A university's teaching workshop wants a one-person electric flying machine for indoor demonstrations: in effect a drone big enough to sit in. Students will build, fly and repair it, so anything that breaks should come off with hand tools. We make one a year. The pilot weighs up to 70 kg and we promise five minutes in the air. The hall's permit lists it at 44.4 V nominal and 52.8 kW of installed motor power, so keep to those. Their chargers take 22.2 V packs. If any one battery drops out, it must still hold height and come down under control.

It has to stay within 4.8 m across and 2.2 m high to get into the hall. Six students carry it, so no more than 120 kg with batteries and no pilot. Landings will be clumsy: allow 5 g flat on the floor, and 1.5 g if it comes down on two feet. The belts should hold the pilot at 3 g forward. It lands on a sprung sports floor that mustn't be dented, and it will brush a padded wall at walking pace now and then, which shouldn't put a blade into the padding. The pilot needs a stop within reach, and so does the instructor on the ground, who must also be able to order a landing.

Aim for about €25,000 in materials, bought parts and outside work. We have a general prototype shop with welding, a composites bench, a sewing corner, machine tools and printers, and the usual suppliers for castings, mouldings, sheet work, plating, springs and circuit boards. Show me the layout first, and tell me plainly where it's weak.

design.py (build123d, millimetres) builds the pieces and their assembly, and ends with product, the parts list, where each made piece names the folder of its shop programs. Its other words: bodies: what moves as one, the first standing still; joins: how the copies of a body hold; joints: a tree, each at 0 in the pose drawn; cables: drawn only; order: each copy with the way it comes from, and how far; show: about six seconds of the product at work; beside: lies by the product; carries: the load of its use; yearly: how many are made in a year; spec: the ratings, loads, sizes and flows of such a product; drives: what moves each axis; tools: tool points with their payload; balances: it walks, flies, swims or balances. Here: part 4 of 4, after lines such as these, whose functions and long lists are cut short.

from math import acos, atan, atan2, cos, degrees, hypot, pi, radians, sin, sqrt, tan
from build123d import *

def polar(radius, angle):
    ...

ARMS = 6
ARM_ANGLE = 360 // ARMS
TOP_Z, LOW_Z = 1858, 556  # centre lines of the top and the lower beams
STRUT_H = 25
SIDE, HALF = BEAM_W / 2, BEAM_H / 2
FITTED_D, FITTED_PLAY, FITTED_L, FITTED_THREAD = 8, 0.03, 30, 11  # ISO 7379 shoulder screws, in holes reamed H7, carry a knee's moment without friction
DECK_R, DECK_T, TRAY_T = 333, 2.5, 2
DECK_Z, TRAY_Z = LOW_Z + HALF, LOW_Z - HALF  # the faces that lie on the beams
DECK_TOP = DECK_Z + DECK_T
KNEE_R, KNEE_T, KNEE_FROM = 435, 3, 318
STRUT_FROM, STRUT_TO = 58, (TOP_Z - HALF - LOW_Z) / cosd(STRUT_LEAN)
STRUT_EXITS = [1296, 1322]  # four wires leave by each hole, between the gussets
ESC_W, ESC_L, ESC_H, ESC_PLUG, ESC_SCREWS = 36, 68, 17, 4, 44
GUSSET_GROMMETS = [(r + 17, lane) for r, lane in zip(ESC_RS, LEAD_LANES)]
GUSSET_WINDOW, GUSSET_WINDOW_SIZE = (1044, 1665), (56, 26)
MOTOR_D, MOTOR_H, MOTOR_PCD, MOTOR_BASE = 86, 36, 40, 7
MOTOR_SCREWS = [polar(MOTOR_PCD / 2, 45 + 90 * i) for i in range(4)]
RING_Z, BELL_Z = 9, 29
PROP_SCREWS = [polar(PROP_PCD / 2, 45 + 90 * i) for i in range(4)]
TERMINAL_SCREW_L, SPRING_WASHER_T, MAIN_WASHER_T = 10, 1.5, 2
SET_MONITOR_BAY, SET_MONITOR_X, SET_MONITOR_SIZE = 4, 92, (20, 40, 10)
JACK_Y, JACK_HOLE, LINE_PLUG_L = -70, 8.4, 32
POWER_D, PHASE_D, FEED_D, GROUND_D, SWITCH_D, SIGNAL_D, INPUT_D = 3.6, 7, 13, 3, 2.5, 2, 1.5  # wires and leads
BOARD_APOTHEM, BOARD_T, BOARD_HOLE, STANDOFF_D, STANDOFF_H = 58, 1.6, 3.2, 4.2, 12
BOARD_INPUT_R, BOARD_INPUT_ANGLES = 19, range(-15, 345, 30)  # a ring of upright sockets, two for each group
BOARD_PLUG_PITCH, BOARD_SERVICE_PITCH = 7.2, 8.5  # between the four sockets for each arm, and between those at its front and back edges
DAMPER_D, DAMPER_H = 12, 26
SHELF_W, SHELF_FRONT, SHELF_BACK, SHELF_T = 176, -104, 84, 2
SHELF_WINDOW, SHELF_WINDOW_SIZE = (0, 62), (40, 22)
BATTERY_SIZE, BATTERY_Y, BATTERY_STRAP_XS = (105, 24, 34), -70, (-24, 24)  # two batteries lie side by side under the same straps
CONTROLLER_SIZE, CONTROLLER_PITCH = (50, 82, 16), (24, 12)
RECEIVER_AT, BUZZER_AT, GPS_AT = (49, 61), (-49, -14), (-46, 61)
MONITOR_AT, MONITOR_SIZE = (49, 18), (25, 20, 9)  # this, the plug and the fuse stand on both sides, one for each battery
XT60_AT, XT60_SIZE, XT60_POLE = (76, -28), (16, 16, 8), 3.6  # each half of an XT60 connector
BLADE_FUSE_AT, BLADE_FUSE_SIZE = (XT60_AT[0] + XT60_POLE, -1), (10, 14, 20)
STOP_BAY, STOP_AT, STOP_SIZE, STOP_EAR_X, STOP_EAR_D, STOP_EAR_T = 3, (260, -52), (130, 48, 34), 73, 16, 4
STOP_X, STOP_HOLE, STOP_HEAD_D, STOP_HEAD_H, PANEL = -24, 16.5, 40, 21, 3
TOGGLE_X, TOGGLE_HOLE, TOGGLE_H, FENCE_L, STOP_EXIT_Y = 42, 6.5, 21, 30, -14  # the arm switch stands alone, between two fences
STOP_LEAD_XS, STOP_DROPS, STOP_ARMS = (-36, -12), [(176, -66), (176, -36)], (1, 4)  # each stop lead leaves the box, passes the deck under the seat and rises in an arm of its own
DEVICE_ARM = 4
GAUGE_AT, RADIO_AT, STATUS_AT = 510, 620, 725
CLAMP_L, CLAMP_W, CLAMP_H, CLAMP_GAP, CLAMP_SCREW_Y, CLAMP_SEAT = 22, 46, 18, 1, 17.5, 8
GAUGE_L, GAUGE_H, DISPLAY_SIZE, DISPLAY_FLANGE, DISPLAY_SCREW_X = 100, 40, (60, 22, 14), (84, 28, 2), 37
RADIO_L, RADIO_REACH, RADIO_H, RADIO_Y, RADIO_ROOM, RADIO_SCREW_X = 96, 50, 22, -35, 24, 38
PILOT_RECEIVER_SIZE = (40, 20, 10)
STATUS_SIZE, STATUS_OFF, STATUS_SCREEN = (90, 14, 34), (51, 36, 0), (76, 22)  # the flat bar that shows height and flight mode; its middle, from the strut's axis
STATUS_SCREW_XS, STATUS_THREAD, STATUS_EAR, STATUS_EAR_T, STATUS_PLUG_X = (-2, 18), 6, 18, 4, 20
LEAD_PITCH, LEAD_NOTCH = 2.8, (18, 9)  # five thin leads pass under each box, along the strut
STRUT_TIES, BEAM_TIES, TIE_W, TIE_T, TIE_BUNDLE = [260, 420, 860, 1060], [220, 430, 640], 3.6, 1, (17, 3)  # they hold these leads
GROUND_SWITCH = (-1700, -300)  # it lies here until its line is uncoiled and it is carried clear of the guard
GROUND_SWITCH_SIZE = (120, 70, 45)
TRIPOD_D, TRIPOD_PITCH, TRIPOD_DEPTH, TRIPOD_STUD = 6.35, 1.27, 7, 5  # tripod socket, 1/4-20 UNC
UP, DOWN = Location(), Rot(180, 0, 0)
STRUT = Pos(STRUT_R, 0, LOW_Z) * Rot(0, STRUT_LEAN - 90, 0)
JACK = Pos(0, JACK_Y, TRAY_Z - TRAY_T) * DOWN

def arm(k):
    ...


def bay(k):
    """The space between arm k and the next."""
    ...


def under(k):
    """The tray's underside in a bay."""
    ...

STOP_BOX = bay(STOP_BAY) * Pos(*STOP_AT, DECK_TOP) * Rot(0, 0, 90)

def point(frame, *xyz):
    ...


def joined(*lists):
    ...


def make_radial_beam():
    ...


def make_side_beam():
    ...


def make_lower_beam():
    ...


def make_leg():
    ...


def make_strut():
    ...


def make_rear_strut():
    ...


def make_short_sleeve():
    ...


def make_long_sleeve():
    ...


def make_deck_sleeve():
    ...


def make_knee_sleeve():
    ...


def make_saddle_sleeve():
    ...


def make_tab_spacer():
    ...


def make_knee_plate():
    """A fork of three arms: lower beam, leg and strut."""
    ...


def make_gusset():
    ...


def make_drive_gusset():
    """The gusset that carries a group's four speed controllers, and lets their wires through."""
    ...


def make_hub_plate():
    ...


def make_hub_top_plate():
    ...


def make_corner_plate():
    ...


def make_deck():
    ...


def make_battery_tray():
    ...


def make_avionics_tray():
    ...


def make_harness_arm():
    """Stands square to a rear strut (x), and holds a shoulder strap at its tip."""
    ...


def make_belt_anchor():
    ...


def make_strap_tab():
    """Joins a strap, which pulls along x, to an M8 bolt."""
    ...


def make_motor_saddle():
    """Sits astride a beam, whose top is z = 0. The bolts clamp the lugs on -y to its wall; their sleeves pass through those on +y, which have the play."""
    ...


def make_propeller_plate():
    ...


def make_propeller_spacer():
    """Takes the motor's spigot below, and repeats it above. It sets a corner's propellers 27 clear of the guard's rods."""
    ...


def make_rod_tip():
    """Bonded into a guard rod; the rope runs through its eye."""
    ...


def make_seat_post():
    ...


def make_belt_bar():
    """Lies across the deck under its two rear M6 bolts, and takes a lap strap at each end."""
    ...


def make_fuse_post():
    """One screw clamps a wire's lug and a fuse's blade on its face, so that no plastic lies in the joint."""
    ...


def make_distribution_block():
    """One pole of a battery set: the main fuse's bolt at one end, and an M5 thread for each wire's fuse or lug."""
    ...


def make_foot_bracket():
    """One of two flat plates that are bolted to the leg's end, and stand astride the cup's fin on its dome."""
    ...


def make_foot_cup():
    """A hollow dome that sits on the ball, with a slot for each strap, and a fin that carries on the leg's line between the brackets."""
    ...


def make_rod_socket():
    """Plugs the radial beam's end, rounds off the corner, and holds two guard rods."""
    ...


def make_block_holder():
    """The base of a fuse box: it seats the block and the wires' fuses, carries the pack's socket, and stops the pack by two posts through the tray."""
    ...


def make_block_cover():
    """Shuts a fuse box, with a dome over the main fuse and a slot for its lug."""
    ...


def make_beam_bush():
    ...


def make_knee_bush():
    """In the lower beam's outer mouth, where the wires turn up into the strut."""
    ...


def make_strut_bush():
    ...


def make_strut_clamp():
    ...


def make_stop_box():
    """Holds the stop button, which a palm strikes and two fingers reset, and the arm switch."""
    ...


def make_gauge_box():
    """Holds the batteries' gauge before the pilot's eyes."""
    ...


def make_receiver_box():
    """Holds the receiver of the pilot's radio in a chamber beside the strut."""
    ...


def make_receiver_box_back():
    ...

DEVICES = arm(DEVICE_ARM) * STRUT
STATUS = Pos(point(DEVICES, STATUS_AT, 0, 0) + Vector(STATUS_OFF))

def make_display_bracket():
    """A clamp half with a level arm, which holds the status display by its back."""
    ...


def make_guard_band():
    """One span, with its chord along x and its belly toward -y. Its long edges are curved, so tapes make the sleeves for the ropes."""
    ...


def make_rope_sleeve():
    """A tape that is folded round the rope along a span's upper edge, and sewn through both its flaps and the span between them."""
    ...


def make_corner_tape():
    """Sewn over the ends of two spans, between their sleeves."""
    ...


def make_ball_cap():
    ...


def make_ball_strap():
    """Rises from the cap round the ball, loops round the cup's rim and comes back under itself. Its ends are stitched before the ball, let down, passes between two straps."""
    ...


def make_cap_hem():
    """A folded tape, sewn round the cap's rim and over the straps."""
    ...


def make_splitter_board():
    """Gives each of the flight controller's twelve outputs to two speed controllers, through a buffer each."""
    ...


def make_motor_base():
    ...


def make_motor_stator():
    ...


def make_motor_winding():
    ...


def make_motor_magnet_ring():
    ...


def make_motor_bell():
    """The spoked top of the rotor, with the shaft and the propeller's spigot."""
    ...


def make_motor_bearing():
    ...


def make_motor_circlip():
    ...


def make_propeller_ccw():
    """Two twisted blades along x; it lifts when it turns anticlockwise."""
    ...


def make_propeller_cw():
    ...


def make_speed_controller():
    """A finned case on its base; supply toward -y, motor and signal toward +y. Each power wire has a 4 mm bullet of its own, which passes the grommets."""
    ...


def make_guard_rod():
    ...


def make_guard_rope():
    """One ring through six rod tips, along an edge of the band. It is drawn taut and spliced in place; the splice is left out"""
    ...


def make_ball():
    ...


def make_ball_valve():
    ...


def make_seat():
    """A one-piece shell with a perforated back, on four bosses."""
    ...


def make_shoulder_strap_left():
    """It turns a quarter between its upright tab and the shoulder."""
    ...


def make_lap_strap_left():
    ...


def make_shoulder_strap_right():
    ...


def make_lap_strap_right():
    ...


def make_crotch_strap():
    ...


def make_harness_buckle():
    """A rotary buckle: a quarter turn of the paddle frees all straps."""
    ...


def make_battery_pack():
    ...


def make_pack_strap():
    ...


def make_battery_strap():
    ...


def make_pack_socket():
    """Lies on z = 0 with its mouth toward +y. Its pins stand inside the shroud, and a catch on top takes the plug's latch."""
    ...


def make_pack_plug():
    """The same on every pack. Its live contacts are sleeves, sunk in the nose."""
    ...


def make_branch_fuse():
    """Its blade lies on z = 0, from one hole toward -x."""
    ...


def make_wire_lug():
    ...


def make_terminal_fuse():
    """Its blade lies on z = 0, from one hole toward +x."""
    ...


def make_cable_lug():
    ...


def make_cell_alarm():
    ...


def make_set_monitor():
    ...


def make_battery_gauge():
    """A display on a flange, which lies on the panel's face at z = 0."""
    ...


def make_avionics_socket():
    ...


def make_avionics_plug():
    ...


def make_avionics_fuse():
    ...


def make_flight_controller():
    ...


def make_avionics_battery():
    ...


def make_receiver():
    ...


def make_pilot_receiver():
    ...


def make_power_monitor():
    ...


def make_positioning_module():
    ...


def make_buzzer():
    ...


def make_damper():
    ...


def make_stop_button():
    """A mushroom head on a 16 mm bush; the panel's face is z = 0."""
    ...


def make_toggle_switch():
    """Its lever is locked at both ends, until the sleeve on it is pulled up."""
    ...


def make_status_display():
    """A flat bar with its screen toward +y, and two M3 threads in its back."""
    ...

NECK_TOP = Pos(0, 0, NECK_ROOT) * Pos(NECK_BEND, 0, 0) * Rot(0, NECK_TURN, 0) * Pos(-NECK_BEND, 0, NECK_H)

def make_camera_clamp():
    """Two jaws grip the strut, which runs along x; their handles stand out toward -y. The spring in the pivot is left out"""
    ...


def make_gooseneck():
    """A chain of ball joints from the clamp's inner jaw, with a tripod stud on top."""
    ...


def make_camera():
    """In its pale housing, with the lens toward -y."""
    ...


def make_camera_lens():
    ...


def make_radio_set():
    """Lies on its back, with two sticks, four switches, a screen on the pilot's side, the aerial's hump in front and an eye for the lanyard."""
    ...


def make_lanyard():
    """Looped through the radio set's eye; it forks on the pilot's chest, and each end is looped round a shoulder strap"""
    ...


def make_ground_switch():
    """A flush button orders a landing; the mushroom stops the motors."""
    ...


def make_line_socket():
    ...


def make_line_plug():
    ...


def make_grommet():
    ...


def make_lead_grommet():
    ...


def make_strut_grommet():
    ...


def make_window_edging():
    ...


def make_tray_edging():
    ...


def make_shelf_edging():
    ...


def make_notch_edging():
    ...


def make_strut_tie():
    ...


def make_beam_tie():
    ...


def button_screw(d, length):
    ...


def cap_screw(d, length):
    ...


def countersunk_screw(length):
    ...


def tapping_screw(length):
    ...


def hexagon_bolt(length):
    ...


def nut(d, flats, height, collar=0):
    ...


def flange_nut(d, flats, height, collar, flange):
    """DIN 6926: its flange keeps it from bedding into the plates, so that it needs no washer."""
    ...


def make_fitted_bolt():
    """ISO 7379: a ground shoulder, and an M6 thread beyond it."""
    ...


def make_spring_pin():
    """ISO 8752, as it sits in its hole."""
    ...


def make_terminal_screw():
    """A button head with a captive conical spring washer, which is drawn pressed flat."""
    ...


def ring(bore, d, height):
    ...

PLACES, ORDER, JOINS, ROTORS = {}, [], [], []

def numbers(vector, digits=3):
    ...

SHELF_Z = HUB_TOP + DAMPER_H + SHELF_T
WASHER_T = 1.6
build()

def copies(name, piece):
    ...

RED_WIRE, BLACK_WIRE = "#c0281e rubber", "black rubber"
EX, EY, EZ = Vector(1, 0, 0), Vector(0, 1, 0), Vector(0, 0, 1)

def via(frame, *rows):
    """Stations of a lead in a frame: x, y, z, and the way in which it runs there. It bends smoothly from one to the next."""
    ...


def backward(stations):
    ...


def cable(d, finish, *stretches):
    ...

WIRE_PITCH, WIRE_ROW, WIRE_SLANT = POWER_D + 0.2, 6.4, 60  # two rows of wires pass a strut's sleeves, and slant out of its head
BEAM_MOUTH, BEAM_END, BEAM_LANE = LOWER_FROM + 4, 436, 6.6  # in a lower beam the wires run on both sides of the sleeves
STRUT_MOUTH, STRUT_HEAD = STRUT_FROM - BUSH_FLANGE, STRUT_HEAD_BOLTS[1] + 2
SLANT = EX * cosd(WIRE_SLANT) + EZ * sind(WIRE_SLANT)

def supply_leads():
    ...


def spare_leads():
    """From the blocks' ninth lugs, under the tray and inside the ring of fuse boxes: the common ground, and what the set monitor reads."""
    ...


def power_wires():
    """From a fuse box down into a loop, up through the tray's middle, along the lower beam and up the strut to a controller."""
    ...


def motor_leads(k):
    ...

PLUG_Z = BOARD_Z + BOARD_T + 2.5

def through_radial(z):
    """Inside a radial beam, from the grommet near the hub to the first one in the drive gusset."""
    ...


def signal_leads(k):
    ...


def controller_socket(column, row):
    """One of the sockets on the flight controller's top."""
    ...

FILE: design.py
def avionics_leads():
    low, high, back, edge = SHELF_Z + 4, SHELF_Z + CONTROLLER_SIZE[2] + 7, CONTROLLER_SIZE[1] / 2, BOARD_APOTHEM - 2
    (x, y), (fuse_x, fuse_y), (monitor_x, monitor_y), half = XT60_AT, BLADE_FUSE_AT, MONITOR_AT, MONITOR_SIZE[0] / 2
    below, window = SHELF_Z - SHELF_T - 3, SHELF_WINDOW[1]

    def lead(d, finish, *rows):
        return cable(d, finish, via(UP, *rows))

    def to_controller(start, way, turn, column, row):
        return lead(SIGNAL_D, BLACK_WIRE, (*start, low, way * 2 + EZ), (*turn, high, EZ * 3 - EX * 4 * column), controller_socket(column, row))

    leads = [to_controller((BUZZER_AT[0] + 12, BUZZER_AT[1]), EX, (-28, BUZZER_AT[1] + 4), -1, 0),
             to_controller((GPS_AT[0] + 16, GPS_AT[1] - 17), -EY, (GPS_AT[0] + 16, 32), -1, 2),
             to_controller((RECEIVER_AT[0] - 13.5, 46), -EX, (26, 45), 1, 2),
             lead(SIGNAL_D, BLACK_WIRE, (0, back, SHELF_Z + 13, EY), (0, window, SHELF_Z + 2, -EZ), (0, window - 10, below - 2, -EY), (0, 8, below - 2, -EY), (0, 0, PLUG_Z, -EZ))]  # the rails' report
    for s in (-1, 1):
        for finish, pole, off in ((RED_WIRE, 1, 3), (BLACK_WIRE, -1, -3)):
            battery_y, pole_x = BATTERY_Y - s * BATTERY_SIZE[1] / 2 - off, s * (x + pole * XT60_POLE)
            start_y = fuse_y + BLADE_FUSE_SIZE[1] / 2 if pole > 0 else y + XT60_SIZE[1]
            leads += [lead(SWITCH_D, finish, (s * BATTERY_SIZE[0] / 2, battery_y, SHELF_Z + 12, EX * s), (pole_x, y - XT60_SIZE[1], low, EY)),
                      lead(SWITCH_D, finish, (pole_x, start_y, low, EY), (s * (monitor_x + half), monitor_y + off, low, -EX * s))]
        service = s * BOARD_SERVICE_PITCH
        leads += [lead(SWITCH_D, RED_WIRE, (s * fuse_x, y + XT60_SIZE[1], low, EY), (s * fuse_x, fuse_y - BLADE_FUSE_SIZE[1] / 2, low, EY)),
                  to_controller((s * (monitor_x - half), monitor_y - 6), -EX * s, (s * 28, monitor_y - 6), s, 1),
                  lead(SIGNAL_D, RED_WIRE, (s * monitor_x, monitor_y, SHELF_Z + MONITOR_SIZE[2], EZ), (s * 24, 46, high, EY - EX * s), (service, window + 6, SHELF_Z, -EZ), (service, edge, PLUG_Z, -EY))]
    sockets = sorted(polar(BOARD_INPUT_R, angle) for angle in BOARD_INPUT_ANGLES)
    for i, (socket_x, socket_y) in enumerate(sockets):  # from the controller's rail of outputs, at 2.54 mm pitch
        lane, level = 2.54 * (i - (len(sockets) - 1) / 2), below - 1.6 * (socket_y > 0)
        leads.append(lead(INPUT_D, BLACK_WIRE, (lane, back, SHELF_Z + 8, EY), (lane, window - 3, SHELF_Z + 1, -EZ), (lane, window - 11, level, -EY),
                          (socket_x, socket_y + 7, level, -EY), (socket_x, socket_y, PLUG_Z + 2, -EZ)))
    return leads


def stop_leads():
    """From the button over the deck under the seat, and inside lower beam, strut and radial beam to the board's front or back edge."""
    leads, lift, contacts, level = [], LEAD_PITCH / 2, STOP_SIZE[2] - 19, LOW_Z + 13
    for exit_x, (x, y), k in zip(STOP_LEAD_XS, STOP_DROPS, STOP_ARMS):
        s, rim = 1 if exit_x > STOP_X else -1, 1 if k < ARMS / 2 else -1
        leads.append(cable(
            SWITCH_D, BLACK_WIRE, via(STOP_BOX, (STOP_X + 6 * s, -4, contacts, EX * s - EZ * 2), (exit_x, 14, lift, EY), (exit_x, STOP_SIZE[1] / 2 + 2, lift, EY)),
            via(bay(STOP_BAY), (x + 12, y - 4, DECK_TOP + 11, -EX), (x, y, DECK_Z, -EZ), (x - 14, y + 6, level + 6, EY - EX * 2), (50, -4 + 3 * s, level + 6, -EX)),
            via(arm(k), (BEAM_MOUTH - 22, BEAM_LANE, level, EX), (BEAM_END + 4, BEAM_LANE, level, EX)),
            via(arm(k) * STRUT, (STRUT_MOUTH, BEAM_LANE, WIRE_ROW, EX), (STRUT_HEAD, BEAM_LANE, WIRE_ROW, EX), (STRUT_EXITS[0], 4, STRUT_H / 2 - 1, SLANT)),
            via(arm(k), (GUSSET_WINDOW[0] + 4, -5, GUSSET_WINDOW[1] + 26, -EX - EZ * 2), (GUSSET_WINDOW[0] - 20, SIDE, GUSSET_WINDOW[1], EY * 2 - EX), (964, 18, 1730, EZ), (974, 22, 1840, EZ * 3 + EX)),
            backward(via(arm(k), (140, 34, PLUG_Z - 8, EX * 2 - EZ), *through_radial(TOP_Z + 6)[:-1], (GUSSET_GROMMETS[0][0], SIDE + 3, TOP_Z + 5, EY))),
            via(UP, (0, rim * (BOARD_APOTHEM - 2), PLUG_Z, -EY * rim))))
    return leads


def switch_leads():
    """Five thin leads lie on the device strut's inner face, pass between its gussets and run under the radial beam to the hub."""
    own, lift = arm(DEVICE_ARM), LEAD_PITCH / 2
    face, over, below = STRUT_H / 2 + lift, DECK_Z + lift, TOP_Z - HALF - lift
    radio, arming, gauge, landing, stopping = (LEAD_PITCH * (i - 2) for i in range(5))

    def from_beam(y):
        return via(own, (440, y, over + 1, EX)) + via(DEVICES, (STRUT_FROM + 8, y, face + 1, EX), (STRUT_TIES[0], y, face, EX))

    def upward(y):
        return via(DEVICES, (STRUT_TIES[-1] + 20, y, face, EX)) + via(own, (935, y, 1760, EZ - EX), (820, y, below, -EX), (190, y, below, -EX), (140, 24 + y, below + 4, EY + EZ - EX * 2))

    def to_controller(y, column, row):
        return upward(y) + via(own, (122, 30 + y, SHELF_Z, EZ), (80, 26 + y, SHELF_Z + BATTERY_SIZE[2] + 14, -EX)) + via(UP, controller_socket(column, row))

    def from_stop_box(y):
        """Along the deck's edge, and over its corner onto the lower beam."""
        return via(STOP_BOX, (STOP_SIZE[0] / 2 - 10, STOP_EXIT_Y, lift, EX), (150, STOP_EXIT_Y, lift, EX)) + via(own, (360, y, DECK_TOP + lift, EX)) + from_beam(y)

    def from_centre(y):
        """Under the deck and over a pack, beside the lower beam."""
        side, level = SIDE + KNEE_T + 2 + y, DECK_Z - lift
        return via(own, (110, side, level, EX), (335, side, level, EX), (375, side / 2, over + 5, EX * 3 - EY)) + from_beam(y)

    def from_jack(x, y):
        return via(JACK, (x, 0, -13, -EZ)) + from_centre(y)

    terminals, screen = STOP_SIZE[2] - 17, GAUGE_H - DISPLAY_SIZE[2]
    monitor, receiver_z = SET_MONITOR_X - SET_MONITOR_SIZE[0] / 2, RADIO_H - PANEL - PILOT_RECEIVER_SIZE[2] / 2
    display = [via(STATUS, (-STATUS_SIZE[0] / 2 + STATUS_PLUG_X, 0, s * STATUS_SIZE[2] / 2, EZ)) for s in (-1, 1)]
    coil = [via(Pos(-60, -150) * Rot(0, 0, a), (150 + a / 30, 0, 6 - a / 400, EY)) for a in range(90, 1171, 90)]
    return [
        cable(SWITCH_D, BLACK_WIRE, via(STOP_BOX, (TOGGLE_X - 4, -2.5, terminals, -EZ)), from_stop_box(arming), to_controller(arming, 1, -1)),
        cable(SWITCH_D, BLACK_WIRE, via(DEVICES, (RADIO_AT + PILOT_RECEIVER_SIZE[0] / 2, RADIO_Y, receiver_z, EX), (RADIO_AT + RADIO_L / 2 - PANEL - 2, RADIO_Y, CLAMP_GAP / 2 + lift, EX),
                                        (RADIO_AT + RADIO_L / 2 + 4, RADIO_Y, CLAMP_GAP / 2 + lift, EX), (RADIO_AT + RADIO_L / 2 + 22, -SIDE - 8, face + 1, EX + EY),
                                        (STATUS_AT - CLAMP_L / 2, radio, face, EX)), to_controller(radio, 1, 0)),
        cable(SWITCH_D, BLACK_WIRE, via(under(SET_MONITOR_BAY), (monitor, 12, 6, -EX), (42, 10, -TRAY_T - 4, -EZ)), from_centre(gauge),
              via(DEVICES, (GAUGE_AT - 28, gauge, face, EX), (GAUGE_AT - 18, gauge, screen, EZ))),
        cable(SWITCH_D, BLACK_WIRE, via(DEVICES, (GAUGE_AT + 18, gauge, screen, -EZ), (GAUGE_AT + 28, gauge, face, EX), (RADIO_AT + RADIO_L / 2, gauge, face, EX)), display[0]),
        cable(SWITCH_D, BLACK_WIRE, display[1], via(DEVICES, (STRUT_TIES[2] - 20, gauge, face, EX)), to_controller(gauge, -1, -1)),
        cable(SWITCH_D, BLACK_WIRE, from_jack(-lift, landing), to_controller(landing, 1, -2)),
        cable(SWITCH_D, BLACK_WIRE, from_jack(lift, stopping), upward(stopping), via(own, (124, 34 + stopping, PLUG_Z - 24, EZ)),
              via(UP, (-BOARD_SERVICE_PITCH, -96, PLUG_Z, EY * 2 + EX), (-BOARD_SERVICE_PITCH, 2 - BOARD_APOTHEM, PLUG_Z, EY))),
        cable(5, RED_WIRE, via(JACK, (0, 0, LINE_PLUG_L, EZ)), via(UP, (40, -30, 150, EY - EZ * 5)), *coil,
              via(UP, (-1200, -220, 2.6, -EX * 3 - EY), (GROUND_SWITCH[0] + GROUND_SWITCH_SIZE[0] / 2, GROUND_SWITCH[1], 16, -EX)))]


CABLES = joined(supply_leads(), spare_leads(), power_wires(), *(motor_leads(k) + signal_leads(k) for k in range(ARMS)), avionics_leads(), stop_leads(), switch_leads())

if __name__ == "__main__":
    assembly = Compound(children=[
        *copies("Radial beam", make_radial_beam()),  # Radial beam
        *copies("Side beam", make_side_beam()),  # Side beam
        *copies("Lower beam", make_lower_beam()),  # Lower beam
        *copies("Leg", make_leg()),  # Leg
        *copies("Strut", make_strut()),  # Strut
        *copies("Rear strut", make_rear_strut()),  # Rear strut
        *copies("Battery tray", make_battery_tray()),  # Battery tray
        *copies("Deck", make_deck()),  # Deck
        *copies("Knee plate", make_knee_plate()),  # Knee plate
        *copies("Foot bracket", make_foot_bracket()),  # Foot bracket
        *copies("Gusset", make_gusset()),  # Gusset
        *copies("Drive gusset", make_drive_gusset()),  # Drive gusset
        *copies("Hub plate", make_hub_plate()),  # Hub plate
        *copies("Hub top plate", make_hub_top_plate()),  # Hub top plate
        *copies("Corner plate", make_corner_plate()),  # Corner plate
        *copies("Avionics tray", make_avionics_tray()),  # Avionics tray
        *copies("Harness arm", make_harness_arm()),  # Harness arm
        *copies("Motor saddle", make_motor_saddle()),  # Motor saddle
        *copies("Propeller plate", make_propeller_plate()),  # Propeller plate
        *copies("Propeller spacer", make_propeller_spacer()),  # Propeller spacer
        *copies("Rod tip", make_rod_tip()),  # Rod tip
        *copies("Seat post", make_seat_post()),  # Seat post
        *copies("Short sleeve", make_short_sleeve()),  # Short sleeve
        *copies("Long sleeve", make_long_sleeve()),  # Long sleeve
        *copies("Deck sleeve", make_deck_sleeve()),  # Deck sleeve
        *copies("Knee sleeve", make_knee_sleeve()),  # Knee sleeve
        *copies("Saddle sleeve", make_saddle_sleeve()),  # Saddle sleeve
        *copies("Tab spacer", make_tab_spacer()),  # Tab spacer
        *copies("Belt anchor", make_belt_anchor()),  # Belt anchor
        *copies("Strap tab", make_strap_tab()),  # Strap tab
        *copies("Belt bar", make_belt_bar()),  # Belt bar
        *copies("Distribution block", make_distribution_block()),  # Distribution block
        *copies("Fuse post", make_fuse_post()),  # Fuse post
        *copies("Foot cup", make_foot_cup()),  # Foot cup
        *copies("Rod socket", make_rod_socket()),  # Rod socket
        *copies("Block holder", make_block_holder()),  # Block holder
        *copies("Block cover", make_block_cover()),  # Block cover
        *copies("Beam bush", make_beam_bush()),  # Beam bush
        *copies("Knee bush", make_knee_bush()),  # Knee bush
        *copies("Strut bush", make_strut_bush()),  # Strut bush
        *copies("Stop box", make_stop_box()),  # Stop box
        *copies("Gauge box", make_gauge_box()),  # Gauge box
        *copies("Receiver box", make_receiver_box()),  # Receiver box
        *copies("Receiver box back", make_receiver_box_back()),  # Receiver box back
        *copies("Display bracket", make_display_bracket()),  # Display bracket
        *copies("Strut clamp", make_strut_clamp()),  # Strut clamp
        *copies("Guard band", make_guard_band()),  # Guard band
        *copies("Ball cap", make_ball_cap()),  # Ball cap
        *copies("Ball strap", make_ball_strap()),  # Ball strap
        *copies("Splitter board", make_splitter_board()),  # Splitter board
        *copies("Motor base", make_motor_base()),  # Motor base
        *copies("Motor stator", make_motor_stator()),  # Motor stator
        *copies("Motor winding", make_motor_winding()),  # Motor winding
        *copies("Motor bearing", make_motor_bearing()),  # Motor bearing
        *copies("Motor bell", make_motor_bell()),  # Motor bell
        *copies("Motor magnet ring", make_motor_magnet_ring()),  # Motor magnet ring
        *copies("Motor circlip", make_motor_circlip()),  # Motor circlip
        *copies("Propeller CCW", make_propeller_ccw()),  # Propeller CCW
        *copies("Propeller CW", make_propeller_cw()),  # Propeller CW
        *copies("Speed controller", make_speed_controller()),  # Speed controller
        *copies("Guard rod", make_guard_rod()),  # Guard rod
        *copies("Guard rope", make_guard_rope()),  # Guard rope
        *copies("Rope sleeve", make_rope_sleeve()),  # Rope sleeve
        *copies("Corner tape", make_corner_tape()),  # Corner tape
        *copies("Cap hem", make_cap_hem()),  # Cap hem
        *copies("Ball", make_ball()),  # Ball
        *copies("Ball valve", make_ball_valve()),  # Ball valve
        *copies("Seat", make_seat()),  # Seat
        *copies("Shoulder strap left", make_shoulder_strap_left()),  # Shoulder strap left
        *copies("Shoulder strap right", make_shoulder_strap_right()),  # Shoulder strap right
        *copies("Lap strap left", make_lap_strap_left()),  # Lap strap left
        *copies("Lap strap right", make_lap_strap_right()),  # Lap strap right
        *copies("Crotch strap", make_crotch_strap()),  # Crotch strap
        *copies("Harness buckle", make_harness_buckle()),  # Harness buckle
        *copies("Battery pack", make_battery_pack()),  # Battery pack
        *copies("Pack strap", make_pack_strap()),  # Pack strap
        *copies("Battery strap", make_battery_strap()),  # Battery strap
        *copies("Pack socket", make_pack_socket()),  # Pack socket
        *copies("Pack plug", make_pack_plug()),  # Pack plug
        *copies("Terminal fuse", make_terminal_fuse()),  # Terminal fuse
        *copies("Cable lug", make_cable_lug()),  # Cable lug
        *copies("Terminal nut", nut(8, 13, 6.8)),  # Terminal nut
        *copies("Spring washer", ring(8.4, 18, MAIN_WASHER_T)),  # Spring washer
        *copies("Terminal bolt", hexagon_bolt(25)),  # Terminal bolt
        *copies("Lug bolt", hexagon_bolt(20)),  # Lug bolt
        *copies("Branch fuse", make_branch_fuse()),  # Branch fuse
        *copies("Wire lug", make_wire_lug()),  # Wire lug
        *copies("Cell alarm", make_cell_alarm()),  # Cell alarm
        *copies("Set monitor", make_set_monitor()),  # Set monitor
        *copies("Battery gauge", make_battery_gauge()),  # Battery gauge
        *copies("Flight controller", make_flight_controller()),  # Flight controller
        *copies("Avionics battery", make_avionics_battery()),  # Avionics battery
        *copies("Avionics socket", make_avionics_socket()),  # Avionics socket
        *copies("Avionics plug", make_avionics_plug()),  # Avionics plug
        *copies("Avionics fuse", make_avionics_fuse()),  # Avionics fuse
        *copies("Receiver", make_receiver()),  # Receiver
        *copies("Pilot receiver", make_pilot_receiver()),  # Pilot receiver
        *copies("Power monitor", make_power_monitor()),  # Power monitor
        *copies("Positioning module", make_positioning_module()),  # Positioning module
        *copies("Buzzer", make_buzzer()),  # Buzzer
        *copies("Damper", make_damper()),  # Damper
        *copies("Stop button", make_stop_button()),  # Stop button
        *copies("Stop button nut", nut(16, 19, 3)),  # Stop button nut
        *copies("Toggle switch", make_toggle_switch()),  # Toggle switch
        *copies("Toggle nut", nut(6, 8, 1.6)),  # Toggle nut
        *copies("Status display", make_status_display()),  # Status display
        *copies("Camera clamp", make_camera_clamp()),  # Camera clamp
        *copies("Gooseneck", make_gooseneck()),  # Gooseneck
        *copies("Camera", make_camera()),  # Camera
        *copies("Camera lens", make_camera_lens()),  # Camera lens
        *copies("Radio set", make_radio_set()),  # Radio set
        *copies("Lanyard", make_lanyard()),  # Lanyard
        *copies("Ground switch", make_ground_switch()),  # Ground switch
        *copies("Line socket", make_line_socket()),  # Line socket
        *copies("Line plug", make_line_plug()),  # Line plug
        *copies("Line socket nut", nut(8, 13, 4)),  # Line socket nut
        *copies("Grommet", make_grommet()),  # Grommet
        *copies("Strut grommet", make_strut_grommet()),  # Strut grommet
        *copies("Lead grommet", make_lead_grommet()),  # Lead grommet
        *copies("Window edging", make_window_edging()),  # Window edging
        *copies("Tray edging", make_tray_edging()),  # Tray edging
        *copies("Notch edging", make_notch_edging()),  # Notch edging
        *copies("Shelf edging", make_shelf_edging()),  # Shelf edging
        *copies("Strut tie", make_strut_tie()),  # Strut tie
        *copies("Beam tie", make_beam_tie()),  # Beam tie
        *copies("Cross bolt", button_screw(5, 40)),  # Cross bolt
        *copies("Long cross bolt", button_screw(5, 45)),  # Long cross bolt
        *copies("Fitted bolt", make_fitted_bolt()),  # Fitted bolt
        *copies("Spring pin", make_spring_pin()),  # Spring pin
        *copies("Upright bolt", cap_screw(5, 85)),  # Upright bolt
        *copies("Corner bolt", cap_screw(5, 90)),  # Corner bolt
        *copies("Lock nut M5", flange_nut(5, 8, 5.6, 1.5, 11.8)),  # Lock nut M5
        *copies("Deck bolt", cap_screw(6, 90)),  # Deck bolt
        *copies("Belt bar bolt", cap_screw(6, 110)),  # Belt bar bolt
        *copies("Lock nut M6", flange_nut(6, 10, 7, 2.1, 14.2)),  # Lock nut M6
        *copies("Anchor bolt", hexagon_bolt(20)),  # Anchor bolt
        *copies("Tab bolt", hexagon_bolt(45)),  # Tab bolt
        *copies("Washer M8", ring(8.4, 16, WASHER_T)),  # Washer M8
        *copies("Lock nut M8", nut(8, 13, 6.8, 2.4)),  # Lock nut M8
        *copies("Motor screw", countersunk_screw(10)),  # Motor screw
        *copies("Propeller screw", cap_screw(3, 20)),  # Propeller screw
        *copies("Long propeller screw", cap_screw(3, 35)),  # Long propeller screw
        *copies("Small screw", button_screw(3, 6)),  # Small screw
        *copies("Damper screw", button_screw(3, 8)),  # Damper screw
        *copies("Display screw", button_screw(3, 8)),  # Display screw
        *copies("Post screw", button_screw(6, 16)),  # Post screw
        *copies("Seat screw", button_screw(6, 25)),  # Seat screw
        *copies("Stop box screw", button_screw(5, 16)),  # Stop box screw
        *copies("Terminal screw", make_terminal_screw()),  # Terminal screw
        *copies("Short tapping screw", tapping_screw(9.5)),  # Short tapping screw
        *copies("Block screw", tapping_screw(16)),  # Block screw
        *copies("Long tapping screw", tapping_screw(19)),  # Long tapping screw
        *copies("Standoff", ring(3, STANDOFF_D, STANDOFF_H)),  # Standoff
    ])

TUBE = "aluminium 6063-T6"
GEAR_TUBE = "aluminium 6061-T6"  # the usual structural tube, for legs, lower beams and struts
PLATE = "aluminium 6061-T6"
BLACK, RED = "black anodised", "#c0281e plastic"
MOTOR = "brushless outrunner motor 86 x 36, 140 rpm/V, 44.4 V 2.2 kW"
HARNESS = "five-point harness with rotary buckle, 45 mm webbing"
CONNECTOR = "keyed anti-spark battery connector with latch, two 14 mm poles for 50 mm2, 500 A"
BALL = "inflatable rubber ball 260 mm"
XT60 = "XT60 connector"
ACTION_CAMERA = "action camera in a housing, with its own battery"
CAMERA_MOUNT = "spring clamp with a gooseneck and a 1/4-20 stud"
LINE_CONNECTOR = "round connector M8, four poles, with a locking ring"
PAYLOAD_KG = 70
# At full throttle cells and wires lose 6.5 V. On the 38 V left, a motor takes 58 A and gives 4 N m at 4500 rpm, and its propeller 127 N (a lower one 95 N).
# That is 1.7 times the 174 kg at take-off (cables and pilot included), or 1.1 times with one battery set lost. Hovering takes 2.4 N m at 3500 rpm, 24 kW in all, for five minutes.
RATED_TORQUE, PEAK_TORQUE, TOP_SPEED = 3, 4, 4500 * 6  # N m, and degrees a second


def made(folder, material, finish=BLACK):
    return {"folder": folder, "material": material, "finish": finish}


def unit(name, material, finish, grams, **more):
    return {"bought": name, "material": material, "finish": finish, "grams": grams, **more}


def tapped(d, pitch, holes, mouth, end):
    return [{"male": False, "d": d, "pitch": pitch, "from": [x, y, mouth], "to": [x, y, end]} for x, y in holes]


def bush(d, pitch, start, end):
    return [{"male": True, "d": d, "pitch": pitch, "from": [0, 0, start], "to": [0, 0, end]}]


def flight():
    """Spool up, climb, pitch forward, roll and yaw: each is a pattern of the six groups' speeds."""
    turned_by, show = {rotor["name"]: 0 for rotor in ROTORS}, []
    for thrust, pitch, roll, yaw in ((240, 0, 0, 0), (720, 0, 0, 0), (600, 240, 0, 0), (600, 0, 240, 0), (600, 0, 0, 240)):
        for rotor in ROTORS:
            x, y = polar(1, ARM_ANGLE * rotor["group"])
            turned_by[rotor["name"]] += rotor["sense"] * round(thrust + pitch * y + roll * x + yaw * rotor["sense"])
        show.append({"move": dict(turned_by), "seconds": 1.2, "steady": True})
    return show


product = {
    "name": "Manned multirotor",
    "yearly": 1,
    "pieces": {
        "Radial beam": made("radial_beam", TUBE),
        "Side beam": made("side_beam", TUBE),
        "Lower beam": made("lower_beam", GEAR_TUBE),
        "Leg": made("leg", GEAR_TUBE),
        "Strut": made("strut", GEAR_TUBE),
        "Rear strut": made("rear_strut", GEAR_TUBE),
        "Battery tray": made("battery_tray", PLATE),
        "Deck": made("deck", PLATE),
        "Knee plate": made("knee_plate", PLATE),
        "Foot bracket": made("foot_bracket", PLATE),
        "Gusset": made("gusset", PLATE),
        "Drive gusset": made("drive_gusset", PLATE),
        "Hub plate": made("hub_plate", PLATE),
        "Hub top plate": made("hub_top_plate", PLATE),
        "Corner plate": made("corner_plate", PLATE),
        "Avionics tray": made("avionics_tray", PLATE),
        "Harness arm": made("harness_arm", PLATE),
        "Motor saddle": made("motor_saddle", PLATE),
        "Propeller plate": made("propeller_plate", PLATE),
        "Propeller spacer": made("propeller_spacer", PLATE),
        "Rod tip": made("rod_tip", PLATE),
        "Seat post": made("seat_post", PLATE),
        "Short sleeve": made("short_sleeve", PLATE, "aluminium"),
        "Long sleeve": made("long_sleeve", PLATE, "aluminium"),
        "Deck sleeve": made("deck_sleeve", PLATE, "aluminium"),
        "Knee sleeve": made("knee_sleeve", PLATE, "aluminium"),
        "Saddle sleeve": made("saddle_sleeve", PLATE, "aluminium"),
        "Tab spacer": made("tab_spacer", PLATE, "aluminium"),
        "Belt anchor": made("belt_anchor", "stainless steel 304", "stainless steel"),
        "Strap tab": made("strap_tab", "stainless steel 304", "stainless steel"),
        "Belt bar": made("belt_bar", PLATE),
        "Distribution block": made("distribution_block", "copper", "tin"),
        "Fuse post": made("fuse_post", "brass C360", "tin"),
        "Foot cup": made("foot_cup", "PA12", "black plastic"),
        "Rod socket": made("rod_socket", "PA12", "black plastic"),
        "Block holder": made("block_holder", "PA12", "black plastic"),
        "Block cover": made("block_cover", "PA12", "black plastic"),
        "Beam bush": made("beam_bush", "PA12", "black plastic"),
        "Knee bush": made("knee_bush", "PA12", "black plastic"),
        "Strut bush": made("strut_bush", "PA12", "black plastic"),
        "Stop box": made("stop_box", "PA12", "black plastic"),
        "Gauge box": made("gauge_box", "PA12", "black plastic"),
        "Receiver box": made("receiver_box", "PA12", "black plastic"),
        "Receiver box back": made("receiver_box_back", "PA12", "black plastic"),
        "Display bracket": made("display_bracket", "PA12", "black plastic"),
        "Strut clamp": made("strut_clamp", "PA12", "black plastic"),
        "Guard band": made("guard_band", "fabric", "black fabric"),
        "Ball cap": made("ball_cap", "fabric", "black fabric"),
        "Ball strap": made("ball_strap", "fabric", "black fabric"),
        "Splitter board": made("splitter_board", "FR4", "green plastic"),
        "Motor base": unit(MOTOR, "aluminium", BLACK, 75, threads=tapped(4, 0.7, MOTOR_SCREWS, 0, MOTOR_BASE)),
        "Motor stator": unit(MOTOR, "steel", "dark grey steel", 165),
        "Motor winding": unit(MOTOR, "copper", "copper", 110),
        "Motor bearing": unit(MOTOR, "steel", "steel", 10),
        "Motor bell": unit(MOTOR, "aluminium", BLACK, 65, threads=tapped(3, 0.5, PROP_SCREWS, MOTOR_H, BELL_Z)),
        "Motor magnet ring": unit(MOTOR, "steel", "blackened steel", 125),

        "Motor circlip": unit(MOTOR, "steel", "blackened steel", 0.6),
        "Propeller CCW": unit("carbon propeller 30 x 10.5, anticlockwise", "carbon fibre", "black plastic", 105),
        "Propeller CW": unit("carbon propeller 30 x 10.5, clockwise", "carbon fibre", "black plastic", 105),
        "Speed controller": unit("brushless speed controller 12S 80 A, current limit set to 58 A, isolated PWM input", "aluminium", BLACK, 90, threads=tapped(3, 0.5, [(0, s * ESC_SCREWS / 2) for s in (-1, 1)], 0, 6)),
        "Guard rod": unit("carbon fibre tube 12 x 8 x 540", "carbon fibre", "black plastic", 52),
        "Guard rope": unit("aramid rope 3 mm", "fabric", "black fabric", 85),
        "Rope sleeve": unit("polyester binding tape 40 x 0.5, 2075 long", "fabric", "black fabric", 25),
        "Corner tape": unit("polyester binding tape 50 x 0.5, 117 long", "fabric", "black fabric", 2),
        "Cap hem": unit("polyester binding tape 30 x 1, 800 long", "fabric", "black fabric", 14),
        "Ball": unit(BALL, "rubber", "#3a3634 plastic", 300),
        "Ball valve": unit(BALL, "rubber", "black rubber", 0.4),
        "Seat": unit("perforated polypropylene seat shell", "PP", "black plastic", 1600),
        "Shoulder strap left": unit(HARNESS, "fabric", "#b4b0a8 fabric", 110),
        "Shoulder strap right": unit(HARNESS, "fabric", "#b4b0a8 fabric", 110),
        "Lap strap left": unit(HARNESS, "fabric", "#b4b0a8 fabric", 70),
        "Lap strap right": unit(HARNESS, "fabric", "#b4b0a8 fabric", 70),
        "Crotch strap": unit(HARNESS, "fabric", "#b4b0a8 fabric", 60),
        "Harness buckle": unit(HARNESS, "aluminium", "dark grey paint", 280),
        "Battery pack": unit("lithium polymer pack 6S 22.2 V 22 Ah 25C", "lithium polymer", "#e8e2d4 plastic", 2500),
        "Pack strap": unit("hook-and-loop battery strap 16 x 400", "fabric", "black fabric", 8),
        "Battery strap": unit("hook-and-loop battery strap 16 x 250", "fabric", "#7a1418 fabric", 4),
        "Pack socket": unit(CONNECTOR, "PA6", RED, 85),
        "Pack plug": unit(CONNECTOR, "PA6", RED, 85),
        "Terminal fuse": unit("MEGA bolt-down fuse 500 A 70 V, M8", "copper", "dark grey plastic", 20),
        "Cable lug": unit("copper tube lug 50 mm2, M8, with a shrink sleeve on barrel and neck", "copper", "tin", 26),
        "Terminal nut": {"bought": "ISO4032 M8"},
        "Spring washer": unit("conical spring washer DIN 6796 M8", "spring steel", "zinc steel", 3),
        "Terminal bolt": {"bought": "ISO4017 M8x25"},
        "Lug bolt": {"bought": "ISO4017 M8x20"},
        "Branch fuse": unit("MIDI bolt-down fuse 60 A 58 V, M5", "copper", "dark grey plastic", 4),
        "Wire lug": unit("crimp ring lug 6 mm2, M5", "copper", "tin", 1.5),
        "Cell alarm": unit("cell voltage alarm for the 6S balance plug", "FR4", "black plastic", 9),
        "Set monitor": unit("battery voltage monitor 5 V, three channels to 60 V, with current-limited sense leads", "FR4", "black plastic", 12),
        "Battery gauge": unit("panel display 5 V for the battery voltage monitor", "ABS", "black plastic", 22),
        "Flight controller": unit("Pixhawk flight controller 5 V with two supply inlets, gyroscopes, accelerometers, barometer and compass", "ABS", "black plastic", 38),
        "Avionics battery": unit("lithium polymer pack 3S 11.1 V 2.2 Ah", "lithium polymer", RED, 180),
        "Avionics socket": unit(XT60, "PA6", "black plastic", 3.5),
        "Avionics plug": unit(XT60, "PA6", "black plastic", 3.5),
        "Avionics fuse": unit("mini blade fuse 5 A 32 V in an in-line holder", "PVC", "black plastic", 5),
        "Receiver": unit("radio receiver 2.4 GHz 5 V", "ABS", "black plastic", 17),
        "Pilot receiver": unit("radio receiver 2.4 GHz 5 V with a built-in aerial", "ABS", "black plastic", 9),
        "Power monitor": unit("power monitor with 5.3 V 3 A regulator", "FR4", "black plastic", 17),
        "Positioning module": unit("GPS module with compass 5 V", "ABS", "black plastic", 17),
        "Buzzer": unit("piezo buzzer 5 V", "ABS", "black plastic", 5),
        "Damper": unit("rubber vibration damper 12 x 26, M3 both ends", "rubber", "black rubber", 5, threads=tapped(3, 0.5, [(0, 0)], 0, 7) + tapped(3, 0.5, [(0, 0)], DAMPER_H, DAMPER_H - 7)),
        "Stop button": unit("stop button 16 mm with a 40 mm mushroom, latching, turn to reset, two normally closed contacts", "PC", "#7a1418 plastic", 23, threads=bush(16, 1, 0, -10)),
        "Stop button nut": unit("panel nut M16x1", "brass", "nickel", 2.5, threads=tapped(16, 1, [(0, 0)], 0, 3)),
        "Toggle switch": unit("miniature toggle switch 6 mm with a locking lever, two poles", "PBT-GF30", "nickel", 7, threads=bush(6, 0.75, 5, -PANEL)),
        "Toggle nut": unit("panel nut M6x0.75", "brass", "nickel", 0.35, threads=tapped(6, 0.75, [(0, 0)], 0, 1.6)),
        "Status display": unit("bar display 5 V for height and flight mode, 90 x 34 x 14", "ABS", "black plastic", 35, threads=[
            {"male": False, "d": 3, "pitch": 0.5, "from": [x, -STATUS_SIZE[1] / 2, 0], "to": [x, STATUS_THREAD - STATUS_SIZE[1] / 2, 0]} for x in STATUS_SCREW_XS]),
        "Camera clamp": unit(CAMERA_MOUNT, "PA6", "black plastic", 130),
        "Gooseneck": unit(CAMERA_MOUNT, "PA6", "black plastic", 45, threads=[
            {"male": True, "d": TRIPOD_D, "pitch": TRIPOD_PITCH, "from": numbers(NECK_TOP.position), "to": numbers(point(NECK_TOP, 0, 0, TRIPOD_STUD))}]),
        "Camera": unit(ACTION_CAMERA, "PC", "#d8d8d4 plastic", 140, threads=tapped(TRIPOD_D, TRIPOD_PITCH, [(0, 0)], 0, TRIPOD_DEPTH)),
        "Camera lens": unit(ACTION_CAMERA, "glass", "black plastic", 10),
        "Radio set": unit("hand-held radio control transmitter 2.4 GHz, two sticks, with its own battery", "ABS", "black plastic", 720),
        "Lanyard": unit("forked carrying strap for a radio set, 18 mm polyester webbing", "fabric", "#e8e4dc fabric", 16),
        "Ground switch": unit("push button station 12 V: a flush button, normally closed, and a latching mushroom, normally open", "PC", "black plastic", 260),
        "Line socket": unit(LINE_CONNECTOR, "PBT-GF30", "black plastic", 3, threads=bush(8, 1, 0, -8)),
        "Line plug": unit(LINE_CONNECTOR, "PVC", "black plastic", 6),
        "Line socket nut": {"bought": "ISO4035 M8x1"},
        "Grommet": unit("rubber grommet for a 22 mm hole", "rubber", "black rubber", 2),
        "Strut grommet": unit("rubber grommet for a 16 mm hole", "rubber", "black rubber", 1),
        "Lead grommet": unit("rubber grommet for an 8 mm hole", "rubber", "black rubber", 0.4),
        "Window edging": unit("rubber edging for 1.2 mm sheet, 140 long", "rubber", "black rubber", 2.5),
        "Tray edging": unit("rubber edging for 2 mm sheet, 340 long", "rubber", "black rubber", 6.5),
        "Notch edging": unit("rubber edging for 2 mm sheet, 110 long", "rubber", "black rubber", 2),
        "Shelf edging": unit("rubber edging for 2 mm sheet, 105 long", "rubber", "black rubber", 2),
        "Strut tie": unit("cable tie 3.6 x 140", "PA6", "black plastic", 0.6, flexible=True),
        "Beam tie": unit("cable tie 3.6 x 250", "PA6", "black plastic", 1, flexible=True),
        "Cross bolt": {"bought": "ISO7380 M5x40"},
        "Long cross bolt": {"bought": "ISO7380 M5x45"},
        "Fitted bolt": unit("socket shoulder screw ISO 7379 8 x 30, M6", "steel", "blackened steel", 19, threads=bush(6, 1, -FITTED_L, -FITTED_L - FITTED_THREAD)),
        "Spring pin": unit("slotted spring pin ISO 8752 8 x 10", "spring steel", "blackened steel", 2.2),
        "Upright bolt": {"bought": "ISO4762 M5x85"},
        "Corner bolt": {"bought": "ISO4762 M5x90"},
        "Lock nut M5": unit("flanged nylon-insert lock nut DIN 6926 M5", "steel", "zinc steel", 2.1, threads=tapped(5, 0.8, [(0, 0)], 0, 5.6)),
        "Deck bolt": {"bought": "ISO4762 M6x90"},
        "Belt bar bolt": {"bought": "ISO4762 M6x110"},
        "Lock nut M6": unit("flanged nylon-insert lock nut DIN 6926 M6", "steel", "zinc steel", 3.9, threads=tapped(6, 1, [(0, 0)], 0, 7)),
        "Anchor bolt": {"bought": "ISO4017 M8x20"},
        "Tab bolt": {"bought": "ISO4017 M8x45"},
        "Washer M8": {"bought": "ISO7089 M8"},
        "Lock nut M8": {"bought": "ISO7040 M8"},
        "Motor screw": {"bought": "ISO10642 M4x10"},
        "Propeller screw": {"bought": "ISO4762 M3x20"},
        "Long propeller screw": {"bought": "ISO4762 M3x35"},
        "Small screw": {"bought": "ISO7380 M3x6"},
        "Damper screw": {"bought": "ISO7380 M3x8"},
        "Display screw": {"bought": "ISO7380 M3x8"},
        "Post screw": {"bought": "ISO7380 M6x16"},
        "Seat screw": {"bought": "ISO7380 M6x25"},
        "Stop box screw": {"bought": "ISO7380 M5x16"},
        "Terminal screw": unit("button head screw M5 x 10 with a captive conical spring washer", "steel", "zinc steel", 3.1, threads=bush(5, 0.8, 0, SPRING_WASHER_T - TERMINAL_SCREW_L)),
        "Short tapping screw": {"bought": "TAPPING 3.5x9.5"},
        "Block screw": {"bought": "TAPPING 3.5x16"},
        "Long tapping screw": {"bought": "TAPPING 3.5x19"},
        "Standoff": {"bought": "STANDOFF M3x12"},
    },
    "bodies": {"frame": ["Deck-1"], **{rotor["name"]: rotor["copies"] for rotor in ROTORS}},
    "joins": JOINS,
    "joints": [{"name": rotor["name"], "type": "hinge", "on": "frame", "moves": rotor["name"], "at": numbers(point(rotor["motor"], 0, 0, MOTOR_H / 2)), "axis": [0, 0, 1]} for rotor in ROTORS],
    "drives": [{"joint": rotor["name"], "by": rotor["by"], "rated": RATED_TORQUE, "peak": PEAK_TORQUE, "speed": TOP_SPEED, "brake": False} for rotor in ROTORS],
    "tools": [{"on": "Seat-1", "at": [0, 60, 650], "payload_kg": PAYLOAD_KG}],
    "carries": [{"on": ["Seat-1"], "newtons": round(PAYLOAD_KG * 9.81)}],
    "balances": True,
    "beside": ["Ground switch-1"],
    "cables": CABLES,
    "order": ORDER,
    "show": flight(),
    "spec": {"grams": 87000, "volts": 44.4, "watts": 52800},
}
